We sell construction kits online to families with children aged eight and up. We want a motorised construction-kit buggy with a turning mast, and we want fewer returns for broken parcels and for models that don't run once built.

1. It drives forwards and backwards from one hand switch, at 0.2 to 0.35 m/s on smooth indoor floors with fresh cells.
2. The mast turns as the buggy drives, at least once in every 2 m.
3. It fits our existing kits: holes on a 12.7 mm grid, 5/32 in BSW bolts (3.97 mm), nuts 1/4 in across flats, plain 4 mm round shafts.
4. Built, with the mast in any position, it goes back into a carton of 155 x 100 x 115 mm (length, width, height). Mass with cells is at most 250 g.
5. It runs at 3 V on household cells, with a 1 W motor, for at least 10 hours of driving.
6. Children will hold the wheels or force them back. 0.13 N m on the driven axle against the running motor must break nothing. With the wheels held, no outer surface may rise more than 50 K, and the buggy must work again afterwards.
7. A child builds it with a screwdriver and a spanner, with no gears to adjust and nothing to wire, and can take it apart and rebuild it.
8. Cells are changed without tools, with a push of at most 15 N. Hitting a wall must not open the battery compartment.
9. The packed kit survives a 1 m drop of its parcel.
10. It complies with EN 71-1 and IEC 62115.
11. We need 50,000 a year, at a factory cost of no more than US$6 without cells.
12. The maker is a moulding and press shop. Its moulding machines are single-shot, and it can't machine parts one by one.

---

**What the floor and the child ask of it**

The buggy weighs about 225 g, or 2.2 N. The largest loads come from hands: a wheel held or forced back, a mast twisted, a shaft pushed through a hub. The drive needs little torque. The estimated drag of a free axle with the mast is 0.1 N, and 0.1 N x 17.8 mm wheel radius = 0.0018 N m.

**Where the mast gets its motion, and other choices**

| Choice | Option | At the brief's limits | Result |
|---|---|---|---|
| Mast drive | Second gearmotor | about 32 g more: 257 g, over 250 g | out |
| | Worm on the driven axle | worm and bush take 22 mm beside the gearbox, where 6.2 mm is free; both wheels move out by 15.8 mm to stay centred: 112 mm wide, over 100 mm | out |
| | Worm on the free rear axle | fits between bracket legs 38.1 mm apart | chosen |
| Axle drive | Worm on the motor | cannot be turned back, so a forced axle loads one tooth until the wheel hubs slip | out |
| | Crown gear and three spur stages | gives way by turning the motor back | chosen |
| Cells | Two AAA, about 1 Ah | 1 / 0.15 A = 7 h | out |
| | Two AA, about 2 Ah | 2 / 0.15 A = 13 h | chosen |
| Wheels | Hard wheel with a separate soft tyre | more grip, but another mould and four more pieces | out on cost |
| | One-piece hard wheel | less grip | chosen |

**A frame on the 12.7 mm grid, except at the gearmotor's bolts**

Two seven-hole rails carry everything. A U-bracket under their rear end holds the rear axle in its second holes, 19.4 mm below the rails. A second, identical U-bracket stands on its side and carries the mast. The gearmotor hangs between the legs of its own bracket and drives the front axle. The wheelbase is 76.6 mm.

The brackets that raise the cross strip have holes 2 x 12.7 = 25.4 mm apart. At 21 mm they would miss the grid by 4.4 mm, and the longer bracket still leaves 1.4 mm between strip and battery box.

The gearmotor's bolts are 12.7 mm apart; 16 mm would miss the grid by 3.3 mm. So close together, they have to stand 21.8 mm behind the axle to pass the crown gear. That puts them 11.7 mm from its pin. Less 8.2 mm for the gear and 3.1 mm for the boss round the bolt, 0.4 mm is left, of which draft takes 0.1 mm. Between each bolt hole and the motor's room stands 1 mm of wall.

All strips and brackets are 0.8 mm steel. With the whole weight on the battery box's bolts, each rail sees 2.2 N x 25.4 x 51.2 / 76.6 / 2 = 19 N mm. At a hole the section modulus is 8.1 x 0.8² / 6 = 0.86 mm³, so the stress is 22 MPa.

**48 to 1 on two centres**

The motor is a bought 130-size unit, 7,200 rpm free. It lies across the axle line, so the first stage is a crown gear. The ratio is 29/9 x 36/12 x 30/18 x 30/10 = 48.3, which gives 149 rpm and 0.28 m/s without load.

All three spur stages have centres 12 mm apart. One steel pin and the output gear's hub therefore carry every gear after the motor's pinion.

| Front axle | Torque |
|---|---|
| Needed for the estimated drag | 0.0018 N m |
| At the motor's rating, 0.6 mN m x 48.3 x 0.67 | 0.019 N m |
| Stalled, 1.7 mN m x 48.3 x 0.67 | 0.055 N m |
| Forced back by hand | 0.13 N m |

At 0.13 N m the output teeth carry 0.13 / 0.009 = 14.4 N. Over a 2.7 mm face at module 0.6, with a form factor near 0.25, that is 36 MPa. Acetal withstands about 60 MPa, and the moist nylon of the gear it meets about 45 MPa. The two bolts through the gearmotor, 12.7 mm apart, take the reaction at 0.13 / 0.0127 = 10 N each.

**A worm mesh nobody has to set**

The mast bracket hangs on one bolt. With the play of bolt and shafts, the worm and pinion axes may lie an estimated 12.5 to 13.2 mm apart, against 12.7 mm nominal. A standard module 0.8 tooth has 0.2 mm of root clearance, all of it used at 12.5 mm. I make the teeth deeper: 0.32 mm remains at 12.5 mm, and the teeth still overlap by 1.4 mm at 13.2 mm.

One start against 15 teeth turns the mast once in 15 x π x 35.6 mm = 1.68 m. The lead angle is 3.4 degrees, so the mast can't drive the worm. A child who twists it slips a bush instead.

**One soft bush for seven hubs**

Plain shafts have no flats, and the shop can't mould soft on hard. A separate elastomer bush therefore grips the shaft, and its flatted spigot carries a wheel, the worm, the mast pinion or the mast's disc. I estimate 40 N to push it on and 0.08 N m before it slips. Seven identical pieces need one mould, which serves the cost aim.

**A battery box across the buggy**

The box is 71.2 mm long and lies across the rails. Its cover slides off sideways, so a head-on collision doesn't push along the latch. Feet raise its floor 2.2 mm off the rails, as high as the domed heads of the frame bolts; the floor curves upward there and clears them by about 0.3 mm.

A two-pole slide switch with a centre stop reverses the motor. A resettable fuse holds 0.3 A and trips at 0.6 A. A stalled motor draws 3 V / (3 + 0.3 + 1) ohm = 0.7 A. The tripped fuse stays hot, so it sits 1 mm above the floor of the tray.

Two leads join the box to the gearmotor for good. About 140 mm is free and fitting takes 70 mm. Notches in the cap and the gear lid pinch the 1.2 mm leads to 0.9 mm as strain relief.

**Materials, and what each process asks**

| Pieces | Material | Process | What it asks of the shape |
|---|---|---|---|
| Rails, cross strip, rotor strip, brackets (9) | steel DC01, powder coated | progressive dies | one thickness, 0.8 mm bend radius |
| Plain shafts (2) | C10C, nickel | cut from drawn wire | chamfered ends |
| Front shaft | C10C, nickel | headed, knurl rolled | low knurl on the wire's own diameter |
| Wheels, spacer | PP | moulded | spokes cored out from behind |
| Drive bushes, collar | TPE | moulded | short undrafted grip in the bore |
| Worm; motor pinion, second and output gears | acetal | moulded | worm mould split along its axis |
| Mast pinion; crown and third gears | PA6 | moulded | gates clear of thrust faces |
| Gear case and lid, battery tray, cover and cap, disc | ABS | moulded | housing walls of 1.1 to 1.2 mm, draft; slides for tray and cover |
| Terminals, bridge contact | brass C260, nickel | stamped | 0.3 mm strip, clipped over walls |
| Cell springs | spring steel, nickel | coiled | soldered to the contacts |

Every gear mesh pairs acetal with nylon. Motor, switch, fuse, gear pin, screws, bolts and nuts are bought.

**Factory work, then the child's**

The factory presses the front shaft into the output gear, fills the gear case from one side and closes it with four screws. It solders contacts, fuse, switch and leads in a jig away from the plastic, lowers them into the tray and screws on the cap.

The child bolts up the frame, slides in the mast, adds the battery box and the gearmotor, then slides in the rear axle and pushes on the wheels. The rear wheels go on until their hubs are flush with the shaft's ends, which leaves about 0.4 mm between each bush and its coated bracket. All that the child has joined comes apart in reverse. The nuts are plain and hold by friction.

**Check against the brief**

| Need | Verdict |
|---|---|
| 1. Both directions, 0.2 to 0.35 m/s | direction met; 0.28 m/s without load, loaded speed to be tested |
| 2. Mast turn within 2 m | 1.68 m without wheel slip; slip on smooth floors to be tested |
| 3. Existing kit | met: bolts, nuts and plain shafts; on the grid, the raised cross strip is 25.4 mm along from its rail bolts, and the gearmotor's bolts are 12.7 mm apart; missed: those bolts' holes lie 16.7 mm from the motor bracket's base row, 4 mm off the grid, and half a pitch off in height, so they must move |
| 4. Carton | met: 140 mm with the rotor lengthwise, 89.4 mm over the rear wheels, 100.7 mm high, in 155 x 100 x 115 mm |
| 4. 250 g | about 225 g estimated, to be weighed |
| 5. 3 V, 1 W | met: two 1.5 V cells in series, and a motor rated at 3 V and 1 W |
| 5. 10 h | about 13 h estimated, to be tested |
| 6. 0.13 N m | 36 MPa at the output teeth, to be tested |
| 6. 50 K, works again | about 44 K estimated under the fuse, to be tested there and over the motor; the fuse resets |
| 7. Build and rebuild | nothing to set or wire; to be tested with children |
| 8. Cell change | no tools; 5 to 10 N estimated, to be tested; wall impact to be tested |
| 9. Parcel drop | not shown: the packing isn't in the model yet; to be designed, then tested |
| 10. EN 71-1, IEC 62115 | to be tested |
| 11. 50,000 a year | not shown: it takes 350,000 bushes and 200,000 wheels a year; mould cavities and cycle times to be worked out |
| 11. US$6 | not costed; served by shared bushes, wheels and U-brackets, and by wheels without tyres |
| 12. Shop limits | met for single-shot moulds and nothing machined one by one; shafts and springs need wire machines, and the shop must be asked whether it has them or buys these pieces |

Weak spots and limits:

- **Grip.** Hard front wheels grip with about 0.25 N against 0.1 N of drag. Slopes and dusty floors can stop the buggy. If it stalls on smooth indoor floors, the front wheels need soft tyres.
- **Ground clearance.** The gearmotor's case ends 4.8 mm above the floor, so thick carpet is out; the brief asks for smooth floors.
- **Rails.** A press of 12 N on the battery box, on top of the buggy's weight, brings them to about 140 MPa, where soft DC01 may start to bend. A child's hand can do that, so this stays open: the rails need thicker steel or a folded edge before release.
- **Fuse.** The stall current is only 0.1 A above the trip current. Worn cells may not trip it, and the motor then has to shed about 1.1 W. Over the 31 cm² of case around it, at about 12 W/m²K, that is 1.1 / (0.0031 x 12) = 30 K on average. The shell gets hotter where the motor's flat side all but touches it, so the 50 K has to be tested there with the wheels held, on fresh and worn cells. If it is exceeded, a fuse with a lower trip current has to replace this one.

design.py (build123d, millimetres) builds the pieces and their assembly, and ends with product, the parts list, where each made piece names the folder of its shop programs. Its other words: bodies: what moves as one, the first standing still; joins: how the copies of a body hold; joints: a tree, each at 0 in the pose drawn; after: joints that move first; holds_by: the pair that keeps a setting, or hand, or load; couples: gears, screws, belts and cables; rolls: how it runs on the floor; cables: drawn only; order: each copy with the way it comes from, and how far; show: about six seconds of the product at work; comes_out: pulls right out; along: threaded on before the wire is fixed; limbs: a latch, tab or flap that bends as part of its piece; yearly: how many are made in a year; spec: the ratings, loads, sizes and flows of such a product; drives: what moves each axis. Part 1 of 2:

FILE: design.py
"""Motorised construction-kit buggy: a gearmotor drives the front axle, and a worm on the rear axle turns the mast.

x runs across the buggy toward the switch, y toward the rear, z up.
"""
import functools
import math

from build123d import *


# Construction system: strips, bolts, shafts and bushes
PITCH = 12.7
STRIP_W = 12.4
SHEET = 0.8
BEND_R = 0.8
HOLE_D = 4.3
FIRST_HOLE = 6.7  # from the back of a web to the first hole of its leg
RAIL_HOLES, CROSS_HOLES = 7, 3
U_HOLES, ROTOR_HOLES = (3, 2), (5, 1)  # in the web, in each leg
Z_RISE, Z_RUN, Z_ANGLE = 11, 2 * PITCH, 60
BOLT_D, BOLT_PITCH, SHORT_BOLT, LONG_BOLT = 3.97, 25.4 / 32, 6, 25  # 5/32 inch Whitworth, the thread of such kits; it has 0.1 of play a side in the coated holes
HEAD_D, HEAD_H = 6, 2.2
NUT_AF, NUT_H = 6.35, 2.8
SHAFT_D, SHAFT_L, SHAFT_CHAMFER = 4, 80, 0.4
GRIP, GRIP_FLAT = 0.2, 1.7  # a soft bush is so much tight on the diameter, and three flats in its bore stand so far from the axis
PLAY = 0.2  # running clearance of a moulded bore, on the diameter
LEAD_IN = 0.3
DRAFT, BORE_DRAFT = 1, 0.6
SHUT_OFF = 4  # lean of an edge along which the mould's halves shut on each other
CORNER_R, ROOT_R = 0.6, 0.3  # inside the housings: between wall and floor, and at the roots of ribs and bosses
GRIP_LAND = 5  # the undrafted middle of a bush's bore
BUSH_D, BUSH_L = 9.4, 7
SPIGOT_D, SPIGOT_AF, SPIGOT_L = 7, 5.8, 5.4
COLLAR_D, COLLAR_L = 7.6, 5  # on the mast, over the bracket's lower leg
SPACER_D, SPACER_L = 9.8, 6.5

# Wheel
WHEEL_R, WHEEL_W = 17.8, 18.5
SHOULDER_R, SIDEWALL_R, RIM_R, BARREL_R = 17.2, 16, 12.3, 13.7
SHOULDER_W = 1.8
BAND_W, BAND_H = 2.4, 0.15  # raised band round the middle of the tread
NOTCHES, NOTCH_W, NOTCH_L, NOTCH_FLOOR = 18, 2.8, 6.2, 16.3
SPOKES, SPOKE_W, SPOKE_FLARE = 5, 2.8, 3.4
DISH_T, RIB_W, SPOKE_BACK = 3.5, 2.4, 3  # the spokes are cored out to ribs behind the dished face
DISH_Z, DISH_R = 10, 5
HUB_R, HUB_Z, NOSE_R, NOSE_Z = 4.9, 1.1, 3.2, 13.8
HUB_PLAY = 0.1  # the wheel's own bore only steadies it; its bush grips the shaft

# Worm drive and rotor. The teeth are deep, so the mesh needs no setting: it runs with the axes 12.3 to 13.4 apart,
# and the mast bracket's bolt and the play of both shafts leave them 12.5 to 13.2 apart.
WORM_MODULE, WORM_ANGLE, MAST_TEETH, MAST_FACE = 0.8, 14.5, 15, 6
MAST_SHIFT, MAST_DEPTHS = 0.6, (1, 2)  # addendum and dedendum, in modules
WORM_L, WORM_TIP, WORM_ROOT, WORM_CREST = 15, 7.3, 4.9, 0.4  # length, radii, width of the thread's crest
WORM_LEAD = math.pi * WORM_MODULE  # lead angle 3.4 degrees
DISC_D, DISC_T, DISC_HOLES, DISC_HUB_D, DISC_HUB_L = 34.5, 1.7, 8, 10.8, 3.8

# Gearmotor case. Its own axes: X from the axle toward the motor, Y up, Z along the axle toward the lid
CASE_HALF, CASE_SEAM, CASE_WALL, CASE_EDGE = 9.5, 4, 1.2, 1
CASE_NOSE, CASE_SIDE, CASE_STEP, CASE_END = 11.2, 12.1, 49.5, 55
CASE_BOSS = 2.4
ROOM_R, REAR_BOSS_R = 0.8, 2  # upright corners of the rooms; the rear bosses are rounded clear of the motor's end
FRONT_SCREW, REAR_SCREW = (6.5, 10.6), (CASE_END - CASE_BOSS, 8.7)
CASE_SCREWS = [(x, side * y) for x, y in (FRONT_SCREW, REAR_SCREW) for side in (1, -1)]
SCREW_D, SCREW_PILOT, SCREW_CLEAR, SCREW_SINK = 2, 1.6, 2.2, 1
SCREW_HEAD_D, SCREW_HEAD_H, CASE_SCREW_L, CAP_SCREW_L = 3.8, 1.6, 12, 8
CROSS_BOLT_X, CROSS_BOLT_Y, CROSS_BOLT_HOLE, CROSS_BOLT_BOSS = 21.8, PITCH / 2, 4.4, 3.1  # one pitch apart, between crown gear and motor
CROSS_BOLTS = [(CROSS_BOLT_X, side * CROSS_BOLT_Y) for side in (1, -1)]
CASE_FLOOR = CASE_HALF - CASE_WALL
LEAD_D, LEAD_NOTCH_Y = 1.2, 3.8
LEAD_PINCH = 0.9  # strain relief: the screws shut each notch to this height on the leads

# Motor, 130 size, and its gear train: 29/9 x 36/12 x 30/18 x 30/10 = 48.3 to 1
MOTOR_D, MOTOR_AF, MOTOR_L, MOTOR_X, MOTOR_Z = 20, 15, 25, 25.2, -0.75
MOTOR_NOSE_D, MOTOR_NOSE_L, MOTOR_TAIL_D, MOTOR_TAIL_L = 6, 1.6, 10, 2
MOTOR_SHAFT_D, MOTOR_SHAFT_L, ARMATURE_D, ARMATURE_L = 2, 9, 12.6, 11
KNURL_H, KNURL_RIBS, PINION_GRIP = 0.075, 6, 0.02  # height of a knurl, its ribs to each mm of diameter
MOTOR_LUG_Y, MOTOR_LUG_Z = 4.2, 5.5
CRADLES = (29, 45)
MODULE, PRESSURE_ANGLE, SHIFT, BACKLASH = 0.5, 20, 0.3, 0.1
# The second gear runs on the output hub, so four plays add up to 0.22 across its meshes; long wheel teeth keep the contact ratio at 1.35 there.
LONG_TEETH, DEEP_GAPS = (1.35, 1.25), (1, 1.6)  # addendum and dedendum of those wheels and of their pinions, in modules
GEAR_PLAY, JOURNAL_PLAY = 0.1, 0.15  # on the diameter: gears on the steel pin; output hub in the case and in the second gear
GATE_DIMPLE, GATE_SINK = 2.2, 0.4  # the gates of crown gear and second gear are sunk, beside their thrust faces
CROWN_GATE, SECOND_GATE, THIRD_GATE = 4.1, 6.3, 3.2  # radii; the third gear's stands free, 2 mm over the crown gear's pinion
MOTOR_TEETH, CROWN_TEETH, PINION_TEETH, WHEEL_TEETH, SECOND_TEETH, THIRD_TEETH = 9, 29, 12, 36, 18, 30
LAST_MODULE, LAST_TEETH, OUTPUT_TEETH = 0.6, 10, 30
PIN_X = MODULE * (PINION_TEETH + WHEEL_TEETH) / 2
PIN_D, PIN_L, PIN_Z, PIN_BOSS_D, PIN_PLAY = 2, 16, -7.4, 4.6, 0.04
MOTOR_PINION_L = 5
CROWN_IN, CROWN_OUT = 7, 8.1
CROWN_Z = (-5, -3.8, -2.65, 0.45, 2.05)  # back, root of the teeth, their tips, end of the pinion, end of the hub
CROWN_HUB_D = 4.2
CROWN_FLOAT, CROWN_PAD_R, CROWN_PAD_W = 0.05, 6, 1  # a rib of the case backs the rim, under the motor's pinion
SECOND_Z = (-2, 0, 4.5)  # back, face of the wheel, end of the pinion
THIRD_Z = (2.2, 2.6, 4.1, 7.3)  # hub, back and face of the wheel, end of the pinion
OUTPUT_Z = (4.6, 7.3)  # back and face of the wheel
OUTPUT_HUB_D, OUTPUT_TAIL_D, JOURNAL_L, BEARING_BOSS_D = 6.1, 5.8, 2, 8.7
END_FLOAT = 0.1  # at each of the three thrust faces of a stack
AXLE_KNURL_Z, AXLE_GRIP = (4.3, 7.3), 0.04  # the front shaft's knurl bites under the output wheel, where no journal swells

# Battery box. Its own origin: midway between the floor holes, at the height of the seam
BOX_W, BOX_HALF, BOX_R, BOX_WALL = 35.6, 8.6, 8.2, 1.1
BOX_START, BOX_SPLIT, BOX_END = -34.7, 22.5, 36.5
BOX_EDGES, BOX_LEANS = (1.4, 2.2), (1.5, 3)  # edge radius and slope of the closed end and of the switch end
BOX_GAP = 0.1
BOX_ROOM = BOX_HALF - BOX_WALL
FOOT_D, FOOT_H = 9.2, 2.2  # the feet lift the floor over the heads of the frame bolts
CELL_D, CELL_L, CELL_Y = 14.3, 50.3, 7.4  # IEC LR6 (AA), 14.5 x 50.5 at most
CELL_Z = CELL_D / 2 - BOX_ROOM
END_WALL_X, PARTITION_X, WALL_TOP = -32.4, 23, 3.5
TRACK_X, TRACK_IN, TRACK_NECK, TRACK_OUT, TRACK_TOP = (-30, 20), 14.8, 15.7, 16.35, 2
RUNNER_X, RUNNER_IN, RUNNER_H, RUNNER_PLAY = -28, 15.85, 0.9, 0.15
RAMP_L, RAMP_H = 2, 0.5  # lead-in of tracks and runners, upward and sideways
THUMB_RIBS, THUMB_PITCH, THUMB_X, THUMB_L = 5, 2.9, 4.7, 12
ARROW_L, ARROW_W, ARROW_H = 4, 10, 0.6  # the arrowhead ahead of the ribs
LATCH_W, LATCH_T, LATCH_TIP_T, LATCH_Z, LATCH_BEND = 4, 1.6, 1.3, 4.9, 5.2
LATCH_ROOT, LATCH_TIP, CATCH_X = 12.3, 24.9, 22.6
BARB_W, BARB_H, BARB_HOLD = 2.6, 0.9, 58  # width, height, angle of the holding ramp
CONTACT_T, CONTACT_R, CONTACT_GAP = 0.3, 0.3, 1.1
CONTACT_PINCH = 0.04  # a clip's wall spreads each leg by so much at the top, and by more toward its tip
CONTACT_FREE = 1  # degrees by which each fold is closed further than it sits, so that the clip presses on a thin wall too
CONTACT_FRONT, TERMINAL_BACK, BRIDGE_BACK, TERMINAL_W, BRIDGE_W = 8, 5.5, 3.5, 7, 22
TAG_W, TAG_DROP, TAG_REACH, SOLDER_HOLE = 2.6, 7, 2.4, 1.1  # solder tag: under the clip's top, its hole so far from the wall's middle
NIB_W, NIB_H, NIB_OUT, NIB_Z = 2.4, 1.2, 0.4, -2.6  # a nib of the end wall clicks into a window of the bridge
NIB_ROOM = 0.3  # under the nib, with the bridge seated: more than punching and moulding scatter together
SPRING_D, SPRING_WIRE, SPRING_COILS, SPRING_FREE = 4.8, 0.4, 3, 8
CONTACT_FACE = CONTACT_GAP / 2 + CONTACT_T
SPRING_L = PARTITION_X - END_WALL_X - 2 * CONTACT_FACE - CELL_L
SWITCH_X, SWITCH_W, SWITCH_L, SWITCH_H, SWITCH_THROW = 29.3, 7.6, 17, 7.4, 3.5
LEVER_W, LEVER_L, LEVER_TOP = 3.6, 5, 13.4
LUG_X, LUG_Y, LUG_L, LUG_T = 2, 4.5, 3, 0.4
CAP_SCREW_Y, COLUMN_D, SOCKET_D, SOCKET_H = 10.9, 7, 6.6, 1.6
CAP_BOSS_R = CAP_SCREW_Y - (SWITCH_L + PLAY) / 2
GUIDE_T, GUIDE_Y, GUIDE_TOP = 1, 3.1, 3  # ribs that locate the switch and the terminals
CAP_NOTCH_Y, LEAD_FORK = 11.4, (8.4, 13.5)
FUSE_D, FUSE_T, FUSE_PITCH, FUSE_WIRE = 7.4, 3, 5, 0.5
FUSE_AIR = 1  # a tripped fuse stays hot, so the soldering jig sets it this far over the tray's floor
FUSE_AT = (31, -3, FUSE_AIR + FUSE_T / 2 - BOX_ROOM)

# Layout of the buggy
AXLE_Z = WHEEL_R
FRAME_Z = AXLE_Z + FIRST_HOLE + PITCH  # underside of the rails
DECK_Z = FRAME_Z + SHEET
FRONT_HOLE_Y, REAR_Y, MAST_Y, BOX_Y = -3 * PITCH, 3 * PITCH, 4 * PITCH, PITCH
LEG_Y = -16.7  # legs of the motor bracket
STEM_W, STEM_CORNER, LEG_GAP = 16, 1, 2 * CASE_HALF
FRONT_Y = LEG_Y - CROSS_BOLT_X
U_HALF = U_HOLES[0] * PITCH / 2 + SHEET
FRONT_WHEEL_X = 21.6  # inner faces of the tyres
REAR_WHEEL_X = SHAFT_L / 2 - NOSE_Z  # pushed on until a flat thumb meets the shaft's end, which leaves the axle 0.8 of end play
WHEEL_TURN = -360 / OUTPUT_TEETH
MAST_FOOT_Z = FRAME_Z - 2 * SHEET  # underside of the mast bracket
MAST_HEAD_Z = MAST_FOOT_Z + 2 * U_HALF
MAST_TOP_Z = 93
PINION_TOP_Z = MAST_FOOT_Z - 0.7 - SPACER_L - BUSH_L  # the mast can lift by 0.7
DISC_Z = MAST_HEAD_Z + BUSH_L
ROTOR_Z = DISC_Z + DISC_HUB_L + DISC_T
SEAM_Z = DECK_Z + FOOT_H + BOX_HALF
CLIP_Z = WALL_TOP + CONTACT_T

UP = (Align.CENTER, Align.CENTER, Align.MIN)
DOWN = (Align.CENTER, Align.CENTER, Align.MAX)


def tan(degrees):
    return math.tan(math.radians(degrees))


def polar(r, radians):
    return r * math.cos(radians), r * math.sin(radians)


def level(z):
    return Plane.XY.offset(z)


def corners(sketch, *points):
    """The vertices of a sketch that lie nearest to the points."""
    return [sketch.vertices().sort_by_distance((*p, 0))[0] for p in points]


def drafted(sketch, z0, z1, angle):
    """A prism that has the sketch's size at z0 and narrows toward z1."""
    with BuildPart() as prism:
        extrude(level(z0) * sketch, amount=abs(z1 - z0), dir=(0, 0, z1 - z0))
        draft(prism.faces().sort_by(Axis.Z)[1:-1], Plane((0, 0, z0), z_dir=(0, 0, z1 - z0)), angle)
    return prism.part


def rooted(sketch, z0, z1, angle=DRAFT):
    """A drafted rib or boss on a floor at z0, with its root rounded; its foot lies in the floor."""
    with BuildPart() as rib:
        extrude(level(z0) * offset(sketch, ROOT_R + 0.1, kind=Kind.INTERSECTION, mode=Mode.PRIVATE), amount=0.1, dir=(0, 0, z0 - z1))
        add(drafted(sketch, z0, z1, angle))
        floor = rib.faces().filter_by(Plane.XY).sort_by(Axis.Z)[1]
        fillet(floor.inner_wires()[0].edges(), ROOT_R)
    return rib.part


def round_boss(d, z0, z1):
    with BuildSketch() as foot:
        Circle(d / 2)
    return rooted(foot.sketch, z0, z1)


def straight_rib(size, z0, z1, angle=DRAFT):
    with BuildSketch() as foot:
        Rectangle(*size)
    return rooted(foot.sketch, z0, z1, angle)


# ---------------------------------------------------------------- strips and brackets
def flat_strip(holes):
    with BuildPart() as strip:
        with BuildSketch():
            SlotCenterToCenter((holes - 1) * PITCH, STRIP_W, rotation=90)
            with GridLocations(0, PITCH, 1, holes):
                Circle(HOLE_D / 2, mode=Mode.SUBTRACT)
        extrude(amount=SHEET)
    return strip.part


def channel(gap, legs, thickness=SHEET, radius=BEND_R):
    """Section of a U with its back on the x axis; legs: the heights on the -x and the +x side."""
    inner, outer = gap / 2, gap / 2 + thickness
    with BuildSketch() as section:
        Polygon((-outer, 0), (outer, 0), (outer, legs[1]), (inner, legs[1]), (inner, thickness),
                (-inner, thickness), (-inner, legs[0]), (-outer, legs[0]), align=None)
        fillet(corners(section, (-outer, 0), (outer, 0)), radius + thickness)
        fillet(corners(section, (-inner, thickness), (inner, thickness)), radius)
    return section.sketch


def bent_legs(gap, heights):
    """A U of strip whose round-ended legs have holes at these heights."""
    tip = heights[-1] + STRIP_W / 2
    with BuildPart() as legs:
        extrude(Plane.XZ * channel(gap, (tip + 1, tip + 1)), amount=STRIP_W, both=True)
        with BuildSketch(Plane.YZ):
            SlotOverall(2 * tip, STRIP_W, rotation=90)
            with Locations(*[(0, z) for z in heights]):
                Circle(HOLE_D / 2, mode=Mode.SUBTRACT)
        extrude(amount=gap, both=True, mode=Mode.INTERSECT)
    return legs.part


def u_strip(web_holes, leg_holes):
    with BuildPart() as strip:
        add(bent_legs(web_holes * PITCH, [FIRST_HOLE + k * PITCH for k in range(leg_holes)]))
        with GridLocations(PITCH, 0, web_holes, 1):
            Hole(HOLE_D / 2)
    return strip.part


def make_rail():
    return flat_strip(RAIL_HOLES)


def make_cross_strip():
    return flat_strip(CROSS_HOLES)


def make_u_bracket():
    return u_strip(*U_HOLES)


def make_rotor_strip():
    return u_strip(*ROTOR_HOLES)


def make_z_bracket():
    run, skew = Z_RISE / tan(Z_ANGLE), SHEET / 2 * tan(Z_ANGLE / 2)
    foot, head = (Z_RUN - run) / 2, (Z_RUN + run) / 2
    outside = [(foot + skew, 0), (head - skew, Z_RISE + SHEET)]
    inside = [(foot - skew, SHEET), (head + skew, Z_RISE)]
    with BuildPart() as bracket:
        with BuildSketch(Plane.YZ) as section:
            Polygon((-STRIP_W, 0), outside[0], inside[1], (Z_RUN + STRIP_W, Z_RISE), (Z_RUN + STRIP_W, Z_RISE + SHEET),
                    outside[1], inside[0], (-STRIP_W, SHEET), align=None)
            fillet(corners(section, *outside), BEND_R + SHEET)
            fillet(corners(section, *inside), BEND_R)
        extrude(amount=STRIP_W, both=True)
        with BuildSketch():
            with Locations((0, Z_RUN / 2)):
                SlotCenterToCenter(Z_RUN, STRIP_W, rotation=90)
            with Locations((0, 0), (0, Z_RUN)):
                Circle(HOLE_D / 2, mode=Mode.SUBTRACT)
        extrude(amount=2 * Z_RISE, both=True, mode=Mode.INTERSECT)
        with Locations(Location((0, Z_RUN / 2, (Z_RISE + SHEET) / 2), (Z_ANGLE, 0, 0))):
            Cylinder(HOLE_D / 2, 2 * SHEET, mode=Mode.SUBTRACT)
    return bracket.part


LEG_HOLES = [FRAME_Z - AXLE_Z + side * CROSS_BOLT_Y for side in (-1, 1)]
BASE_HOLES = [(-PITCH, 0), (0, 0), (PITCH, 0), (0, -PITCH)]


def make_motor_bracket():
    with BuildPart() as bracket:
        with BuildSketch() as base:
            SlotCenterToCenter(2 * PITCH, STRIP_W)
            Rectangle(STEM_W, -LEG_Y, align=(Align.CENTER, Align.MAX))
            fillet(corners(base, (-STEM_W / 2, -STRIP_W / 2), (STEM_W / 2, -STRIP_W / 2)), STEM_CORNER)
        extrude(amount=SHEET)
        with Locations((0, LEG_Y)):
            add(bent_legs(LEG_GAP, LEG_HOLES))
        with Locations(*BASE_HOLES):
            Cylinder(HOLE_D / 2, 3 * SHEET, mode=Mode.SUBTRACT)
    return bracket.part


# ---------------------------------------------------------------- shafts, bushes and wheels
def spigot_section(less=0.0):
    with BuildSketch() as section:
        Circle((SPIGOT_D - less) / 2)
        Rectangle(SPIGOT_AF - less, 2 * SPIGOT_D, mode=Mode.INTERSECT)
    return section.sketch


def gripping_bore(z0, z1):
    """The room of a soft bush's bore, with a lead-in at both ends. Its three flats are squeezed by 0.3, three times the mould's scatter."""
    middle, land = (z0 + z1) / 2, min(GRIP_LAND, z1 - z0)
    with BuildSketch() as section:
        Circle((SHAFT_D - GRIP) / 2)
        RegularPolygon(GRIP_FLAT, 3, major_radius=False, mode=Mode.INTERSECT)
    with BuildPart() as bore:
        extrude(level(middle) * section.sketch, amount=land / 2, both=True)
        if z1 - z0 > land:
            add(drafted(section.sketch, middle - land / 2, z0, -BORE_DRAFT))
            add(drafted(section.sketch, middle + land / 2, z1, -BORE_DRAFT))
        with Locations(level(z0), Plane((0, 0, z1), z_dir=(0, 0, -1))):
            Cone(SHAFT_D / 2 + LEAD_IN, GRIP_FLAT - GRIP, 2 * LEAD_IN, align=UP)
    return bore.part


def knurl_section(d):
    """A straight knurl, rolled into a shaft of that diameter."""
    ribs = round(KNURL_RIBS * d)
    with BuildSketch() as section:
        Polygon(*[polar(d / 2 + (KNURL_H if k % 2 else -KNURL_H), k * math.pi / ribs) for k in range(2 * ribs)], align=None)
    return section.sketch


def make_shaft():
    with BuildPart() as shaft:
        Cylinder(SHAFT_D / 2, SHAFT_L)
        chamfer(shaft.edges().filter_by(GeomType.CIRCLE), SHAFT_CHAMFER)
    return shaft.part


def make_knurled_shaft():
    """The front axle, which stays in the gearmotor."""
    with BuildPart() as shaft:
        add(make_shaft())
        extrude(level(AXLE_KNURL_Z[0]) * knurl_section(SHAFT_D), amount=AXLE_KNURL_Z[1] - AXLE_KNURL_Z[0])
    return shaft.part


def make_drive_bush():
    """Grips the shaft with about 40 N and 0.08 N m; its flatted spigot, below z = 0, carries a wheel, the worm, the pinion or the disc."""
    with BuildPart() as bush:
        Cone(BUSH_D / 2, BUSH_D / 2 - BUSH_L * tan(DRAFT), BUSH_L, align=UP)
        fillet(bush.edges().sort_by(Axis.Z)[-1], 0.4)
        extrude(spigot_section(), amount=-SPIGOT_L)
        chamfer(bush.faces().sort_by(Axis.Z)[0].edges(), LEAD_IN)
        add(gripping_bore(-SPIGOT_L, BUSH_L), mode=Mode.SUBTRACT)
    return bush.part


def make_collar():
    with BuildPart() as collar:
        Cone(COLLAR_D / 2, COLLAR_D / 2 - COLLAR_L * tan(DRAFT), COLLAR_L, align=UP)
        fillet(collar.edges().sort_by(Axis.Z)[-1], 0.4)
        add(gripping_bore(0, COLLAR_L), mode=Mode.SUBTRACT)
    return collar.part


def make_spacer():
    with BuildPart() as spacer:
        Cone(SPACER_D / 2, SPACER_D / 2 - SPACER_L * tan(DRAFT), SPACER_L, align=UP)
        fillet(spacer.edges().sort_by(Axis.Z)[-1], 0.5)
        add(plain_bore(SHAFT_D + PLAY, 0, SPACER_L), mode=Mode.SUBTRACT)
    return spacer.part


def wheel_window(spoke, start, reach, corner):
    """The opening between two spokes of that width, from the radius start to reach, its outer corners rounded."""
    edge = lambda r, side: polar(r, side * (math.pi / SPOKES - math.asin(spoke / 2 / r)))
    with BuildSketch() as window:
        with BuildLine():
            Polyline(edge(reach, 1), edge(start, 1), edge(start, -1), edge(reach, -1))
            ThreePointArc(edge(reach, -1), (reach, 0), edge(reach, 1))
        make_face()
        fillet(corners(window, edge(reach, 1), edge(reach, -1)), corner)
        fillet(corners(window, edge(start, 1), edge(start, -1)), 1)
    return window.sketch


def behind_dish():
    """All that lies behind the wheel's dished face."""
    top = WHEEL_W - DISH_T
    with BuildPart() as room:
        with BuildSketch(Plane.XZ):
            Polygon((0, -1), (BARREL_R + 1, -1), (BARREL_R + 1, top), (BARREL_R, top), (DISH_R - 1, DISH_Z - DISH_T - 1), (0, DISH_Z - DISH_T - 1), align=None)
        revolve(axis=Axis.Z)
    return room.part


def make_wheel():
    """z = 0 is the inner face of the tyre; a drive bush goes into the hub from that side."""
    middle, tread = WHEEL_W / 2, WHEEL_R - BAND_H
    with BuildPart() as wheel:
        with BuildSketch(Plane.XZ):
            with BuildLine():
                Polyline((0, NOSE_Z), (0, HUB_Z), (HUB_R - 0.1, HUB_Z), (HUB_R, SPOKE_BACK), (BARREL_R + 0.2, SPOKE_BACK),
                         (BARREL_R + 0.4, 0), (SIDEWALL_R - 0.4, 0))
                RadiusArc((SIDEWALL_R - 0.4, 0), (SHOULDER_R, SHOULDER_W), -2.2)
                ThreePointArc((SHOULDER_R, SHOULDER_W), (tread, middle), (SHOULDER_R, WHEEL_W - SHOULDER_W))
                Line((SHOULDER_R, WHEEL_W - SHOULDER_W), (SIDEWALL_R, WHEEL_W - 1.3))
                ThreePointArc((SIDEWALL_R, WHEEL_W - 1.3), ((SIDEWALL_R + RIM_R) / 2, WHEEL_W), (RIM_R + 0.2, WHEEL_W - 1))
                Line((RIM_R + 0.2, WHEEL_W - 1), (RIM_R + 0.1, WHEEL_W - 2.2))
                RadiusArc((RIM_R + 0.1, WHEEL_W - 2.2), (DISH_R, DISH_Z), -20)
                Polyline((DISH_R, DISH_Z), (NOSE_R + 0.2, DISH_Z), (NOSE_R, NOSE_Z - 0.4), (NOSE_R - 0.4, NOSE_Z), (0, NOSE_Z))
            make_face()
            with Locations((WHEEL_R - 1, middle)):
                edge, half = 1 - BAND_W / 2 * tan(DRAFT), BAND_W / 2
                Polygon((0, -half), (edge, -half), (1, 0), (edge, half), (0, half), align=None)
        revolve(axis=Axis.Z)
        outer = drafted(wheel_window(SPOKE_W, DISH_R + 0.4, RIM_R, SPOKE_FLARE), WHEEL_W, SPOKE_BACK + 1, DRAFT)
        inner = drafted(wheel_window(RIB_W, DISH_R + 0.2, BARREL_R, 0.8), 0, WHEEL_W, BORE_DRAFT) & behind_dish()
        with PolarLocations(0, SPOKES, 180 / SPOKES):
            add([outer, inner], mode=Mode.SUBTRACT)
        # Tread: a row of notches in each shoulder, the rows half a step apart
        for z, way, start in ((0, 1, 180 / NOTCHES), (WHEEL_W, -1, 0)):
            with BuildSketch(Plane((NOTCH_FLOOR, 0, z), x_dir=(0, 1, 0), z_dir=(1, 0, -way * tan(2 * DRAFT))), mode=Mode.PRIVATE) as notch:
                Polygon((-NOTCH_W / 2 - 0.2, -way), (NOTCH_W / 2 + 0.2, -way), (NOTCH_W / 2, way * NOTCH_L), (-NOTCH_W / 2, way * NOTCH_L), align=None)
                fillet(corners(notch, (-NOTCH_W / 2, way * NOTCH_L), (NOTCH_W / 2, way * NOTCH_L)), NOTCH_W / 2 - 0.1)
            cutter = extrude(notch.sketch, amount=3, dir=(1, 0, 0), mode=Mode.PRIVATE)
            with PolarLocations(0, NOTCHES, start):
                add(cutter, mode=Mode.SUBTRACT)
        with Locations(Location((0, 0, HUB_Z), (180, 0, 0))):
            add(socket(0, SPIGOT_L + PLAY), mode=Mode.SUBTRACT)
        floor = HUB_Z + SPIGOT_L + PLAY
        add(plain_bore(SHAFT_D + HUB_PLAY, floor, NOSE_Z), mode=Mode.SUBTRACT)
        add(cored_hole(SHAFT_D + HUB_PLAY + 2 * (NOSE_Z - floor) * tan(BORE_DRAFT), floor, NOSE_Z - 2 * LEAD_IN), mode=Mode.SUBTRACT)
    return wheel.part


# ---------------------------------------------------------------- gears
def half_tooth(module, teeth, shift, backlash, r, angle=PRESSURE_ANGLE):
    """Half the angle that an involute tooth fills at the radius r."""
    pitch_r, alpha = module * teeth / 2, math.radians(angle)
    roll = math.acos(min(pitch_r * math.cos(alpha) / r, 1))
    thickness = module * (math.pi / 2 + 2 * shift * math.tan(alpha)) - backlash / 2
    return thickness / (2 * pitch_r) + math.tan(alpha) - alpha - math.tan(roll) + roll


def gear_section(module, teeth, shift, depths=(1, 1.25), angle=PRESSURE_ANGLE):
    """Involute teeth with round roots. A pinion (shift above 0) has a tooth on +x, a wheel a gap."""
    pitch_r = module * teeth / 2
    root, tip = pitch_r + module * (shift - depths[1]), pitch_r + module * (shift + depths[0])
    start = max(pitch_r * math.cos(math.radians(angle)), root + 0.4 * module)
    flank = [(r, half_tooth(module, teeth, shift, BACKLASH, r, angle)) for r in (start, 0.55 * start + 0.45 * tip, tip)]
    step, foot = 2 * math.pi / teeth, flank[0][1]
    with BuildSketch() as section:
        with BuildLine():
            for k in range(teeth):
                at = step * (k + (0 if shift > 0 else 0.5))
                for side in (-1, 1):
                    ThreePointArc(*[polar(r, at + side * half) for r, half in flank])
                Line(polar(tip, at - flank[2][1]), polar(tip, at + flank[2][1]))
                ThreePointArc(polar(start, at + foot), polar(root, at + step / 2), polar(start, at + step - foot))
        make_face()
    return section.sketch


def plain_bore(d, z0, z1, lead_in=LEAD_IN):
    """The room of a round bore with a lead-in at both ends."""
    with BuildPart() as bore:
        with BuildSketch(Plane.XZ):
            Polygon((0, z0), (d / 2 + lead_in, z0), (d / 2, z0 + lead_in), (d / 2, z1 - lead_in), (d / 2 + lead_in, z1), (0, z1), align=None)
        revolve(axis=Axis.Z)
    return bore.part


def cored_hole(d, z0, z1, lead_in=LEAD_IN):
    """The room of a hole of that size at its mouth z0, which narrows toward z1 by the draft of its core pin."""
    way = math.copysign(1, z1 - z0)
    with BuildPart() as hole:
        with BuildSketch(Plane.XZ):
            Polygon((0, z0), (d / 2 + lead_in, z0), (d / 2, z0 + way * lead_in), (d / 2 - abs(z1 - z0) * tan(BORE_DRAFT), z1), (0, z1), align=None)
        revolve(axis=Axis.Z)
    return hole.part


def gate_dimple(r, z):
    """The room of a dimple in a gear's back at z; the gate's stub stays inside it."""
    with BuildPart() as dimple:
        with Locations((r, 0, z)):
            Cone(GATE_DIMPLE / 2, GATE_DIMPLE / 2 - GATE_SINK, GATE_SINK, align=UP)
    return dimple.part


def socket(z, depth):
    """The room that grips a drive bush's spigot, from z down, with a lead-in."""
    with BuildPart() as room:
        extrude(level(z) * spigot_section(GRIP), amount=-depth)
        extrude(level(z) * spigot_section(GRIP - 2 * LEAD_IN), amount=-1.5 * LEAD_IN, taper=45)
    return room.part


def make_worm():
    """One start, right hand; the bush goes in at +z."""
    tip, root = WORM_TIP, WORM_ROOT
    half = lambda r: (WORM_LEAD - WORM_CREST) / 2 - (tip - r) * tan(WORM_ANGLE)  # of the groove
    turns = math.ceil(WORM_L / 2 / WORM_LEAD) + 1
    with BuildPart() as worm:
        with BuildSketch(Plane.XZ.rotated((0, 0, 45))):  # the thread runs out in a cone at each end
            end, run_out = WORM_L / 2, WORM_LEAD / 2
            Polygon((0, -end), (root - 0.2, -end), (tip, run_out - end), (tip, end - run_out), (root - 0.2, end), (0, end), align=None)
        revolve(axis=Axis.Z)
        with BuildLine(mode=Mode.PRIVATE) as path:
            Helix(WORM_LEAD, WORM_LEAD, (tip + root) / 2)
        with BuildSketch(Plane.XZ, mode=Mode.PRIVATE) as section:
            Polygon((root, -half(root)), (tip + 0.2, -half(tip + 0.2)), (tip + 0.2, half(tip + 0.2)), (root, half(root)), align=None)
        groove = sweep(section.sketch, path.line, is_frenet=True, mode=Mode.PRIVATE)
        for k in range(-turns, turns):
            with Locations((0, 0, k * WORM_LEAD)):
                add(groove, mode=Mode.SUBTRACT)
        add(socket(WORM_L / 2, SPIGOT_L + PLAY), mode=Mode.SUBTRACT)
        add(plain_bore(SHAFT_D + PLAY, -WORM_L / 2, WORM_L / 2), mode=Mode.SUBTRACT)
    return worm.part


def make_mast_pinion():
    with BuildPart() as pinion:
        extrude(gear_section(WORM_MODULE, MAST_TEETH, MAST_SHIFT, MAST_DEPTHS, WORM_ANGLE), amount=-MAST_FACE)
        add(socket(0, MAST_FACE), mode=Mode.SUBTRACT)
    return pinion.part


def make_disc():
    """z = 0 is the end of the hub, and the plate lies below it."""
    with BuildPart() as disc:
        with Locations((0, 0, -DISC_HUB_L)):
            Cylinder(DISC_D / 2, DISC_T, align=DOWN)
            fillet(disc.edges().sort_by(Axis.Z)[-1], 0.8)
            Cone(DISC_HUB_D / 2 + DISC_HUB_L * tan(DRAFT), DISC_HUB_D / 2, DISC_HUB_L, align=UP)
        fillet(disc.edges().filter_by(GeomType.CIRCLE).group_by(Axis.Z)[-2].sort_by(SortBy.RADIUS)[0], 0.8)
        add(socket(0, DISC_HUB_L + DISC_T), mode=Mode.SUBTRACT)
        with PolarLocations(PITCH, DISC_HOLES):
            Hole(HOLE_D / 2)
    return disc.part


def make_motor_pinion():
    with BuildPart() as pinion:
        extrude(gear_section(MODULE, MOTOR_TEETH, SHIFT, (0.9, 1.25)), amount=MOTOR_PINION_L)
        add(plain_bore(MOTOR_SHAFT_D - PINION_GRIP, 0, MOTOR_PINION_L, LEAD_IN / 2), mode=Mode.SUBTRACT)
    return pinion.part


def crown_tooth():
    """A face-gear tooth on +x: at each radius it is the rack that rolls on the motor pinion there."""
    base_r = MODULE * MOTOR_TEETH / 2 * math.cos(math.radians(PRESSURE_ANGLE))
    with BuildPart() as tooth:
        for r in (CROWN_IN, CROWN_OUT):
            rolling = r * MOTOR_TEETH / CROWN_TEETH
            slope = math.tan(math.acos(base_r / rolling))
            half = math.pi * r / CROWN_TEETH - rolling * half_tooth(MODULE, MOTOR_TEETH, SHIFT, -BACKLASH, rolling)
            low, high = CROWN_Z[1] - 0.1, CROWN_Z[2]
            foot, crest = [max(half - slope * (z - MOTOR_Z + rolling), 0.08) for z in (low, high)]
            with BuildSketch(Plane.YZ.offset(r)):
                Polygon((-foot, low), (foot, low), (crest, high), (-crest, high), align=None)
        loft(ruled=True)
    return tooth.part


def make_crown_gear():
    back, root, _, end, hub = CROWN_Z
    with BuildPart() as gear:
        with BuildSketch(level(back)):
            Circle(CROWN_OUT + 0.1)
        extrude(amount=root - back)
        with PolarLocations(0, CROWN_TEETH, 180 / CROWN_TEETH):
            add(crown_tooth())
        extrude(level(root) * gear_section(MODULE, PINION_TEETH, SHIFT, DEEP_GAPS), amount=end - root)
        with BuildSketch(level(end)):  # hub that keeps the third gear's gate clear of the pinion
            Circle(CROWN_HUB_D / 2)
        extrude(amount=hub - end, taper=DRAFT)
        add(plain_bore(PIN_D + GEAR_PLAY, back, hub), mode=Mode.SUBTRACT)
        add(gate_dimple(CROWN_GATE, back), mode=Mode.SUBTRACT)
    return gear.part


def make_second_gear():
    back, face, end = SECOND_Z
    with BuildPart() as gear:
        extrude(level(back) * gear_section(MODULE, WHEEL_TEETH, -SHIFT, LONG_TEETH), amount=face - back)
        extrude(level(face) * gear_section(MODULE, SECOND_TEETH, SHIFT, DEEP_GAPS), amount=end - face)
        add(cored_hole(OUTPUT_HUB_D + JOURNAL_PLAY, end, back, LEAD_IN / 2), mode=Mode.SUBTRACT)
        add(gate_dimple(SECOND_GATE, back), mode=Mode.SUBTRACT)
    return gear.part


def make_third_gear():
    hub, back, face, end = THIRD_Z
    with BuildPart() as gear:
        extrude(level(back) * gear_section(MODULE, THIRD_TEETH, -SHIFT, LONG_TEETH), amount=face - back)
        extrude(level(face) * gear_section(LAST_MODULE, LAST_TEETH, SHIFT), amount=end - face)
        with BuildSketch(level(back)):
            Circle(PIN_BOSS_D / 2)
        extrude(amount=hub - back, taper=DRAFT)
        add(plain_bore(PIN_D + GEAR_PLAY, hub, end), mode=Mode.SUBTRACT)
    return gear.part


def make_output_gear():
    back, face = OUTPUT_Z
    with BuildPart() as gear:
        with BuildSketch(Plane.XZ):  # hub: runs in case and lid, and carries the second gear
            r, edge = OUTPUT_HUB_D / 2, LEAD_IN / 2
            tail, head = OUTPUT_TAIL_D / 2, r - (CASE_HALF - face) * tan(DRAFT)
            Polygon((0, -CASE_HALF), (tail - edge, -CASE_HALF), (tail, edge - CASE_HALF), (r, back), (r, face),
                    (head, CASE_HALF - edge), (head - edge, CASE_HALF), (0, CASE_HALF), align=None)
        revolve(axis=Axis.Z)
        extrude(level(back) * gear_section(LAST_MODULE, OUTPUT_TEETH, -SHIFT), amount=face - back)
        low, high = AXLE_KNURL_Z
        tight, clear = (SHAFT_D - AXLE_GRIP) / 2, SHAFT_D / 2 + KNURL_H + 0.02
        with BuildSketch(Plane.XZ):  # bore: clear for the knurl at the short end, and tight under it
            Polygon((0, low), (tight, low), (tight, high), (clear, high + LEAD_IN), (clear, CASE_HALF - edge),
                    (clear + edge / 2, CASE_HALF), (0, CASE_HALF), align=None)
        revolve(axis=Axis.Z, mode=Mode.SUBTRACT)
        with BuildPart(mode=Mode.SUBTRACT):  # beyond that it is drafted, but for three straight flats that steady the shaft
            with Locations((0, 0, low)):
                Cone(tight + (low + CASE_HALF) * tan(BORE_DRAFT), tight, low + CASE_HALF, align=DOWN)
            with BuildSketch():
                RegularPolygon(SHAFT_D / 2, 3, major_radius=False)
            extrude(amount=CASE_HALF, both=True, mode=Mode.INTERSECT)
    return gear.part


# ---------------------------------------------------------------- gearmotor case
@functools.cache
def case_outline():
    with BuildSketch() as outline:
        with BuildLine():
            x, y = FRONT_SCREW
            neck = x - math.sqrt(CASE_BOSS**2 - (CASE_NOSE - y) ** 2)
            heel = x + math.sqrt(CASE_BOSS**2 - (CASE_SIDE - y) ** 2)
            tail = REAR_SCREW[1] + CASE_BOSS
            for s in (1, -1):
                Line((0, s * CASE_NOSE), (neck, s * CASE_NOSE))
                ThreePointArc((neck, s * CASE_NOSE), (x, s * (y + CASE_BOSS)), (heel, s * CASE_SIDE))
                Polyline((heel, s * CASE_SIDE), (CASE_STEP - 1, s * CASE_SIDE), (CASE_STEP + 1, s * tail), (REAR_SCREW[0], s * tail))
                RadiusArc((REAR_SCREW[0], s * tail), (CASE_END, s * REAR_SCREW[1]), s * CASE_BOSS)
            Line((CASE_END, REAR_SCREW[1]), (CASE_END, -REAR_SCREW[1]))
            ThreePointArc((0, CASE_NOSE), (-CASE_NOSE, 0), (0, -CASE_NOSE))
        make_face()
        blends = [(neck, CASE_NOSE), (heel, CASE_SIDE), (CASE_STEP - 1, CASE_SIDE), (CASE_STEP + 1, tail)]
        fillet(corners(outline, *[(u, s * v) for u, v in blends for s in (1, -1)]), 2)
    return outline.sketch


@functools.cache
def case_rooms():
    """The gear room and the motor room; what they leave between them are the bosses and the bulkhead."""
    nose, side = CASE_NOSE - CASE_WALL, CASE_SIDE - CASE_WALL
    bulkhead, back = MOTOR_X - CASE_WALL - 0.1, MOTOR_X + MOTOR_L + 0.1
    waist, bay = CROSS_BOLT_Y - CROSS_BOLT_BOSS, REAR_SCREW[1] - CASE_BOSS
    shoulder, (x, y), boss = CROSS_BOLT_X - CROSS_BOLT_BOSS, FRONT_SCREW, CASE_BOSS - 0.2
    with BuildSketch() as gears:
        with BuildLine():
            for s in (1, -1):
                Line((0, s * nose), (x - boss, s * nose))
                ThreePointArc((x - boss, s * nose), (x, s * (y - boss)), (x + boss, s * side))
                Polyline((x + boss, s * side), (shoulder, s * side), (shoulder, s * CROSS_BOLT_Y))
                RadiusArc((shoulder, s * CROSS_BOLT_Y), (CROSS_BOLT_X, s * waist), -s * CROSS_BOLT_BOSS)
                Line((CROSS_BOLT_X, s * waist), (bulkhead, s * waist))
            Line((bulkhead, waist), (bulkhead, -waist))
            ThreePointArc((0, nose), (-nose, 0), (0, -nose))
        make_face()
        inside = [(x - boss, nose), (x + boss, side), (shoulder, side), (bulkhead, waist)]
        fillet(corners(gears, *[(u, s * v) for u, v in inside for s in (1, -1)]), ROOM_R)
    with BuildSketch() as motor:
        half = [(MOTOR_X - 0.15, side), (CASE_STEP - 1.5, side), (back + 0.1, side - 0.7), (back + 0.1, bay), (CASE_END - CASE_WALL, bay)]
        Polygon(*[(u, -v) for u, v in half], *half[::-1], align=None)
        fillet(corners(motor, *[(u, s * v) for u, v in half[:3] + half[4:] for s in (1, -1)]), ROOM_R)
        fillet(corners(motor, (back + 0.1, bay), (back + 0.1, -bay)), REAR_BOSS_R)
    return gears.sketch, motor.sketch


def motor_section(more=0.0):
    with BuildSketch() as section:
        Circle((MOTOR_D + more) / 2)
        Rectangle(2 * MOTOR_D, MOTOR_AF + more, mode=Mode.INTERSECT)
    return section.sketch


def lead_notch(x, y, z, wall, beyond=1.0):
    """The way out for the two leads, in a seam at the height z of a wall that ends at x: a jaw inside, a bell mouth outside."""
    jaw, mouth = 2 * LEAD_PINCH, 2 * LEAD_D + 1
    with BuildPart() as notch:
        for place, height in ((x - 1.5 * wall, jaw), (x - wall / 2, jaw), (x, mouth), (x + beyond, mouth)):
            with BuildSketch(Plane.YZ.offset(place)):
                with Locations((y, z)):
                    RectangleRounded(3 * LEAD_D, height, 0.6)
        loft(ruled=True)
    return notch.part


def case_half(way):
    """What shell (way -1) and lid (way 1) share: walls, motor cradles, cross-bolt holes."""
    with BuildPart() as cradles:
        with Locations(*[(x, 0) for x in CRADLES]):
            add(straight_rib((CASE_WALL, 2 * (CASE_SIDE - CASE_WALL + PLAY)), way * CASE_FLOOR, CASE_SEAM if way > 0 else MOTOR_Z, DRAFT / 2))
        extrude(Plane.YZ.offset(MOTOR_X) * Pos(0, MOTOR_Z) * motor_section(0.1), amount=MOTOR_L, mode=Mode.SUBTRACT)
    with BuildPart() as half:
        add(drafted(case_outline(), CASE_SEAM, way * CASE_HALF, DRAFT))
        fillet(half.faces().sort_by(Axis.Z)[0 if way < 0 else -1].edges(), CASE_EDGE)
        for room in case_rooms():
            with BuildPart(mode=Mode.SUBTRACT) as pocket:
                add(drafted(room, CASE_SEAM, way * CASE_FLOOR, DRAFT / 2))
                fillet(pocket.faces().sort_by(Axis.Z)[0 if way < 0 else -1].edges(), CORNER_R)
        add(cradles.part)
        with Locations(*CROSS_BOLTS):
            add(cored_hole(CROSS_BOLT_HOLE, CASE_SEAM, way * CASE_FLOOR, LEAD_IN / 3), mode=Mode.SUBTRACT)
            add(cored_hole(CROSS_BOLT_HOLE, way * CASE_HALF, way * CASE_FLOOR), mode=Mode.SUBTRACT)
    return half.part


def make_gear_case():
    seat, pin_seat = SECOND_Z[0] - END_FLOAT, CROWN_Z[0] - CROWN_FLOAT
    with BuildPart() as bearing:  # carries the second gear, and is cut away where the crown gear passes
        add(round_boss(BEARING_BOSS_D + 0.2, -CASE_FLOOR, seat))
        with BuildSketch(level(seat)):
            with Locations((BEARING_BOSS_D / 2 + 1, 0)):
                Rectangle(BEARING_BOSS_D - 1, 2 * BEARING_BOSS_D)
        extrude(amount=pin_seat - 0.3 - seat, taper=DRAFT, mode=Mode.SUBTRACT)
    with BuildPart() as case:
        add(case_half(-1))
        add(bearing.part)
        add(plain_bore(OUTPUT_TAIL_D + JOURNAL_PLAY + 2 * JOURNAL_L * tan(BORE_DRAFT), -CASE_HALF, JOURNAL_L - CASE_HALF, LEAD_IN / 3), mode=Mode.SUBTRACT)
        add(cored_hole(OUTPUT_HUB_D + 2 * PLAY, seat, JOURNAL_L - CASE_HALF), mode=Mode.SUBTRACT)
        with Locations((PIN_X, 0)):  # blind boss of the gear pin
            add(round_boss(PIN_BOSS_D + 0.2, -CASE_FLOOR, pin_seat))
        with Locations((PIN_X, 0, pin_seat)):
            CounterSinkHole((PIN_D + PIN_PLAY) / 2, PIN_D / 2 + LEAD_IN, pin_seat - PIN_Z, 90)
        start, end = PIN_X + CROWN_PAD_R, MOTOR_X - CASE_WALL
        with Locations(((start + end) / 2, 0)):  # rib that backs the crown gear's rim
            add(straight_rib((end - start, CROWN_PAD_W), -CASE_FLOOR, pin_seat))
        with BuildSketch(Plane.YZ.offset(MOTOR_X - 2 * CASE_WALL)):  # slot for the motor's nose
            r = MOTOR_NOSE_D / 2 + 0.05
            with Locations((0, MOTOR_Z)):
                Circle(r)
            Polygon((-r, MOTOR_Z), (r, MOTOR_Z), (r + 0.3, CASE_SEAM), (-r - 0.3, CASE_SEAM), align=None)
        extrude(amount=3 * CASE_WALL, mode=Mode.SUBTRACT)
        with Locations(*CASE_SCREWS):
            add(cored_hole(SCREW_PILOT, CASE_SEAM, -CASE_FLOOR), mode=Mode.SUBTRACT)
    return case.part


LID_LIP_L = 1.2
LIP_IN = 1.5 * CASE_WALL + PLAY / 2  # from the skin to the middle of a lip
LID_LIPS = [((13, s * (CASE_SIDE - LIP_IN)), (6, CASE_WALL)) for s in (1, -1)] + [((CASE_END - LIP_IN, -3), (CASE_WALL, 4))]


def make_gear_lid():
    seat = OUTPUT_Z[1] + END_FLOAT
    with BuildPart() as pads:  # behind the sunk screw heads
        with Locations(*CASE_SCREWS):
            add(round_boss(2 * (CASE_BOSS + 1), CASE_FLOOR, CASE_FLOOR + 0.3 - SCREW_SINK))
        extrude(offset(case_outline(), -CASE_WALL / 2, mode=Mode.PRIVATE), amount=CASE_HALF, both=True, mode=Mode.INTERSECT)
    with BuildPart() as lid:
        add(case_half(1))
        add(round_boss(BEARING_BOSS_D, CASE_FLOOR, seat))
        add(plain_bore(OUTPUT_HUB_D + JOURNAL_PLAY, seat, CASE_HALF), mode=Mode.SUBTRACT)
        with Locations((PIN_X, 0)):  # blind boss of the gear pin
            add(round_boss(PIN_BOSS_D, CASE_FLOOR, seat))
        with Locations(Plane((PIN_X, 0, seat), z_dir=(0, 0, -1))):
            CounterSinkHole((PIN_D + PIN_PLAY) / 2, (PIN_D + LEAD_IN) / 2, PIN_Z + PIN_L + 0.15 - seat, 90)
        for place, size in LID_LIPS:  # lips that locate the lid in the shell
            with Locations(place):
                add(straight_rib((size[0] + 2 * PLAY, size[1] + 2 * PLAY), CASE_FLOOR, CASE_SEAM))
            with Locations((*place, CASE_SEAM)):
                Box(*size, LID_LIP_L, align=DOWN)
        add(pads.part)
        with Locations(*CASE_SCREWS):
            add(cored_hole(SCREW_CLEAR, CASE_SEAM, CASE_HALF - SCREW_SINK, LEAD_IN / 3), mode=Mode.SUBTRACT)
            with Locations((0, 0, CASE_HALF)):
                Cylinder(CASE_BOSS + 0.1, SCREW_SINK, align=DOWN, mode=Mode.SUBTRACT)
        add(lead_notch(CASE_END, LEAD_NOTCH_Y, CASE_SEAM, CASE_WALL), mode=Mode.SUBTRACT)
    return lid.part


# ---------------------------------------------------------------- battery box
def box_section(inset=0.0):
    with BuildSketch() as section:
        RectangleRounded(BOX_W - 2 * inset, 2 * (BOX_HALF - inset), BOX_R - inset)
    return section.sketch

@functools.cache
def box_body(way, inset=0.0):
    """The upper (way 1) or lower (way -1) half of the box, solid, so much inside its skin."""
    x0, x1, high = BOX_START + inset, BOX_END - inset, 2 * BOX_HALF
    with BuildPart() as body:
        extrude(Plane.YZ * box_section(inset), amount=BOX_END - BOX_START, both=True)
        with BuildSketch(Plane.XZ):
            Polygon(*[(x0, 0), (x1, 0), (x1 - high * tan(BOX_LEANS[1]), way * high), (x0 + high * tan(BOX_LEANS[0]), way * high)][::way], align=None)
        extrude(amount=BOX_W, both=True, mode=Mode.INTERSECT)
        for end, radius in zip((0, -1), BOX_EDGES):
            fillet([e for e in body.faces().sort_by(Axis.X)[end].edges() if abs(e.center().Z) > 0.01], radius - inset)
    return body.part


def box_shell(way, x0, x1):
    with BuildPart() as shell:
        add(box_body(way))
        add(box_body(way, BOX_WALL), mode=Mode.SUBTRACT)
        with Locations(((x0 + x1) / 2, 0)):
            Box(x1 - x0, 2 * BOX_W, 4 * BOX_HALF, mode=Mode.INTERSECT)
    return shell.part


def clip_wall(z):
    """Half the thickness, at that height, of a wall over which a contact clips."""
    return CONTACT_GAP / 2 + CONTACT_PINCH + (WALL_TOP - z) * tan(BORE_DRAFT)


def guide_rib(x0, x1, y, top):
    """A drafted rib from the tray's floor up, with a lead-in round its top."""
    with BuildPart() as rib:
        with BuildSketch(level(top)):
            with Locations(((x0 + x1) / 2, y)):
                Rectangle(x1 - x0, GUIDE_T)
        extrude(amount=-top - BOX_HALF, taper=-DRAFT / 2)
        chamfer(rib.faces().sort_by(Axis.Z)[-1].edges(), LEAD_IN)
    return rib.part


def nib_window():
    """The room under the end wall's nib, open through the floor so that the mould needs no slide."""
    with BuildSketch() as top:
        with Locations((END_WALL_X + clip_wall(NIB_Z) + NIB_OUT, 0)):
            Rectangle(BOX_WALL, NIB_W, align=(Align.MAX, Align.CENTER))
    return drafted(top.sketch, NIB_Z, -BOX_HALF - 1, -3 * DRAFT)


def make_battery_tray():
    floor, under = -BOX_HALF - FOOT_H, RUNNER_H + RUNNER_PLAY
    columns = [(SWITCH_X, s * CAP_SCREW_Y) for s in (1, -1)]
    with BuildPart() as sockets:  # they pilot the cap's bosses, and take the switch's ends between them
        with Locations(*columns):
            Cone(SOCKET_D / 2, SOCKET_D / 2 - SOCKET_H * tan(DRAFT), SOCKET_H, align=UP)
        with Locations(*[(x, y, SOCKET_H) for x, y in columns]):
            CounterSinkHole(CAP_BOSS_R + 0.05, CAP_BOSS_R + LEAD_IN, SOCKET_H, 60)
        with BuildSketch():
            Rectangle(2 * SWITCH_X + 2 * SWITCH_W, SWITCH_L + PLAY)
        extrude(amount=SOCKET_H, taper=-10, mode=Mode.SUBTRACT)
        with Locations((SWITCH_X, 0)):
            Box(CAP_BOSS_R + 1, 2 * CAP_SCREW_Y, SOCKET_H, align=UP, mode=Mode.SUBTRACT)
    with BuildPart() as tracks:  # the cover's runners slide under their lips
        with BuildSketch(Plane.YZ.offset(TRACK_X[0])):
            neck, out = TRACK_NECK - RAMP_H / 2, TRACK_OUT - RAMP_H
            Polygon((TRACK_IN, 0), (neck, 0), (neck, under + RAMP_H), (out, under + RAMP_H), (out, TRACK_TOP), (TRACK_IN, TRACK_TOP), align=None)
        with BuildSketch(Plane.YZ.offset(TRACK_X[0] + RAMP_L)) as section:
            Polygon((TRACK_IN, 0), (TRACK_NECK, 0), (TRACK_NECK, under), (TRACK_OUT, under), (TRACK_OUT, TRACK_TOP), (TRACK_IN, TRACK_TOP), align=None)
        loft(ruled=True)
        extrude(Plane.YZ.offset(TRACK_X[0] + RAMP_L) * section.sketch_local, amount=TRACK_X[1] - TRACK_X[0] - RAMP_L)
        mirror(about=Plane.XZ)
    with BuildPart() as walls:  # the contacts clip over these two
        for x in (END_WALL_X, PARTITION_X):
            with BuildSketch(Plane.XZ):
                top, foot = clip_wall(WALL_TOP), clip_wall(-BOX_HALF)
                Polygon((x - foot, -BOX_HALF), (x + foot, -BOX_HALF), (x + top, WALL_TOP - CONTACT_R), (x + top - CONTACT_R, WALL_TOP),
                        (x - top + CONTACT_R, WALL_TOP), (x - top, WALL_TOP - CONTACT_R), align=None)
            extrude(amount=BOX_W / 2, both=True)
    with BuildPart() as rooms:  # the trough that cradles the cells, and the switch's bay; both are rounded into the walls
        with BuildSketch(Plane.YZ.offset(END_WALL_X)):
            SlotOverall(2 * TRACK_IN, 2 * BOX_ROOM)
        extrude(amount=PARTITION_X - END_WALL_X)
        extrude(Plane.YZ.offset(PARTITION_X) * box_section(BOX_WALL), amount=BOX_END - PARTITION_X)
        split(bisect_by=Plane.XY, keep=Keep.BOTTOM)
        add(walls.part, mode=Mode.SUBTRACT)
        fillet([e for face in rooms.faces().filter_by(Axis.X, tolerance=DRAFT).sort_by(Axis.X)[:-1] for e in face.edges() if e.center().Z < -0.01], CORNER_R)
    with BuildPart() as inside:
        with Locations((BOX_START, 0)):
            Box(PARTITION_X + 2 * BOX_WALL - BOX_START, BOX_W, BOX_HALF, align=(Align.MIN, Align.CENTER, Align.MAX))
        add(rooms.part, mode=Mode.SUBTRACT)
        add(walls.part)
        with Locations(*columns):  # columns under the switch, for the cap's screws
            Cone(COLUMN_D / 2 + BOX_HALF * tan(DRAFT), COLUMN_D / 2, BOX_HALF, align=DOWN)
        side, end = (SWITCH_W + PLAY) / 2, BOX_END - BOX_WALL - PLAY
        for s in (1, -1):  # ribs at the switch's side, and at both edges of each terminal
            add(guide_rib(PARTITION_X, SWITCH_X - side, s * GUIDE_Y, GUIDE_TOP))
            add(guide_rib(PARTITION_X, SWITCH_X - CAP_BOSS_R - 0.4, s * (2 * CELL_Y - GUIDE_Y), SOCKET_H - LEAD_IN))
        add(guide_rib(SWITCH_X + side, end, GUIDE_Y, GUIDE_TOP))
        for y in LEAD_FORK:  # the leads lie between these two while the cap goes on
            add(guide_rib(end - GUIDE_T, end, y, SOCKET_H))
        with Locations(*[(end, y) for y in (GUIDE_Y, *LEAD_FORK)]):  # tied to the end wall below the seam
            Box(BOX_WALL, GUIDE_T, BOX_HALF, align=DOWN)
        with BuildPart(mode=Mode.INTERSECT):
            add(box_body(-1, BOX_WALL / 2))
            with BuildSketch(Plane.YZ):
                Polygon((-TRACK_IN + 1, 0), (TRACK_IN - 1, 0), (TRACK_IN - 2, WALL_TOP + 1), (-TRACK_IN + 2, WALL_TOP + 1), align=None)
            extrude(amount=BOX_END, both=True)
            with Locations((BOX_END, 0)):
                Box(COLUMN_D, BOX_W, WALL_TOP, align=UP)
    with BuildPart() as tray:
        add(box_shell(-1, 2 * BOX_START, 2 * BOX_END))
        add([inside.part, sockets.part, tracks.part])
        with BuildSketch(Plane.XZ):  # nib that latches the bridge contact
            face = END_WALL_X + clip_wall(NIB_Z)
            Polygon((END_WALL_X, NIB_Z), (face + NIB_OUT, NIB_Z), (face + NIB_OUT, NIB_Z + 0.3), (face - 0.1, NIB_Z + NIB_H), (END_WALL_X, NIB_Z + NIB_H), align=None)
        extrude(amount=NIB_W / 2, both=True)
        add(nib_window(), mode=Mode.SUBTRACT)
        with BuildSketch(level(LATCH_Z - 0.05)):  # catch for the cover's latch, and rib of the partition
            with Locations((CATCH_X, 0)):
                Rectangle(BOX_WALL, LATCH_W, align=(Align.MAX, Align.CENTER))
        extrude(amount=-LATCH_Z - BOX_ROOM, taper=-BORE_DRAFT)
        with Locations((-PITCH, 0, floor), (PITCH, 0, floor)):
            Cone(FOOT_D / 2, FOOT_D / 2 + 0.2, FOOT_H + 0.5, align=UP)
            Cylinder(BOLT_D / 2 + 0.2, BOX_HALF, mode=Mode.SUBTRACT)
        with Locations((-PITCH, 0, floor + BOX_WALL), (PITCH, 0, floor + BOX_WALL)):
            Cone(HEAD_D / 2 + 0.4, HEAD_D / 2 + 0.6, FOOT_H + 0.5, align=UP, mode=Mode.SUBTRACT)
        with Locations(*[(x, y, -BOX_WALL) for x, y in columns]):
            Cone(SCREW_HEAD_D / 2 + 0.45, SCREW_HEAD_D / 2 + 0.3, BOX_HALF, align=DOWN, mode=Mode.SUBTRACT)
            Cylinder(SCREW_CLEAR / 2, 4 * BOX_WALL, mode=Mode.SUBTRACT)
    return tray.part
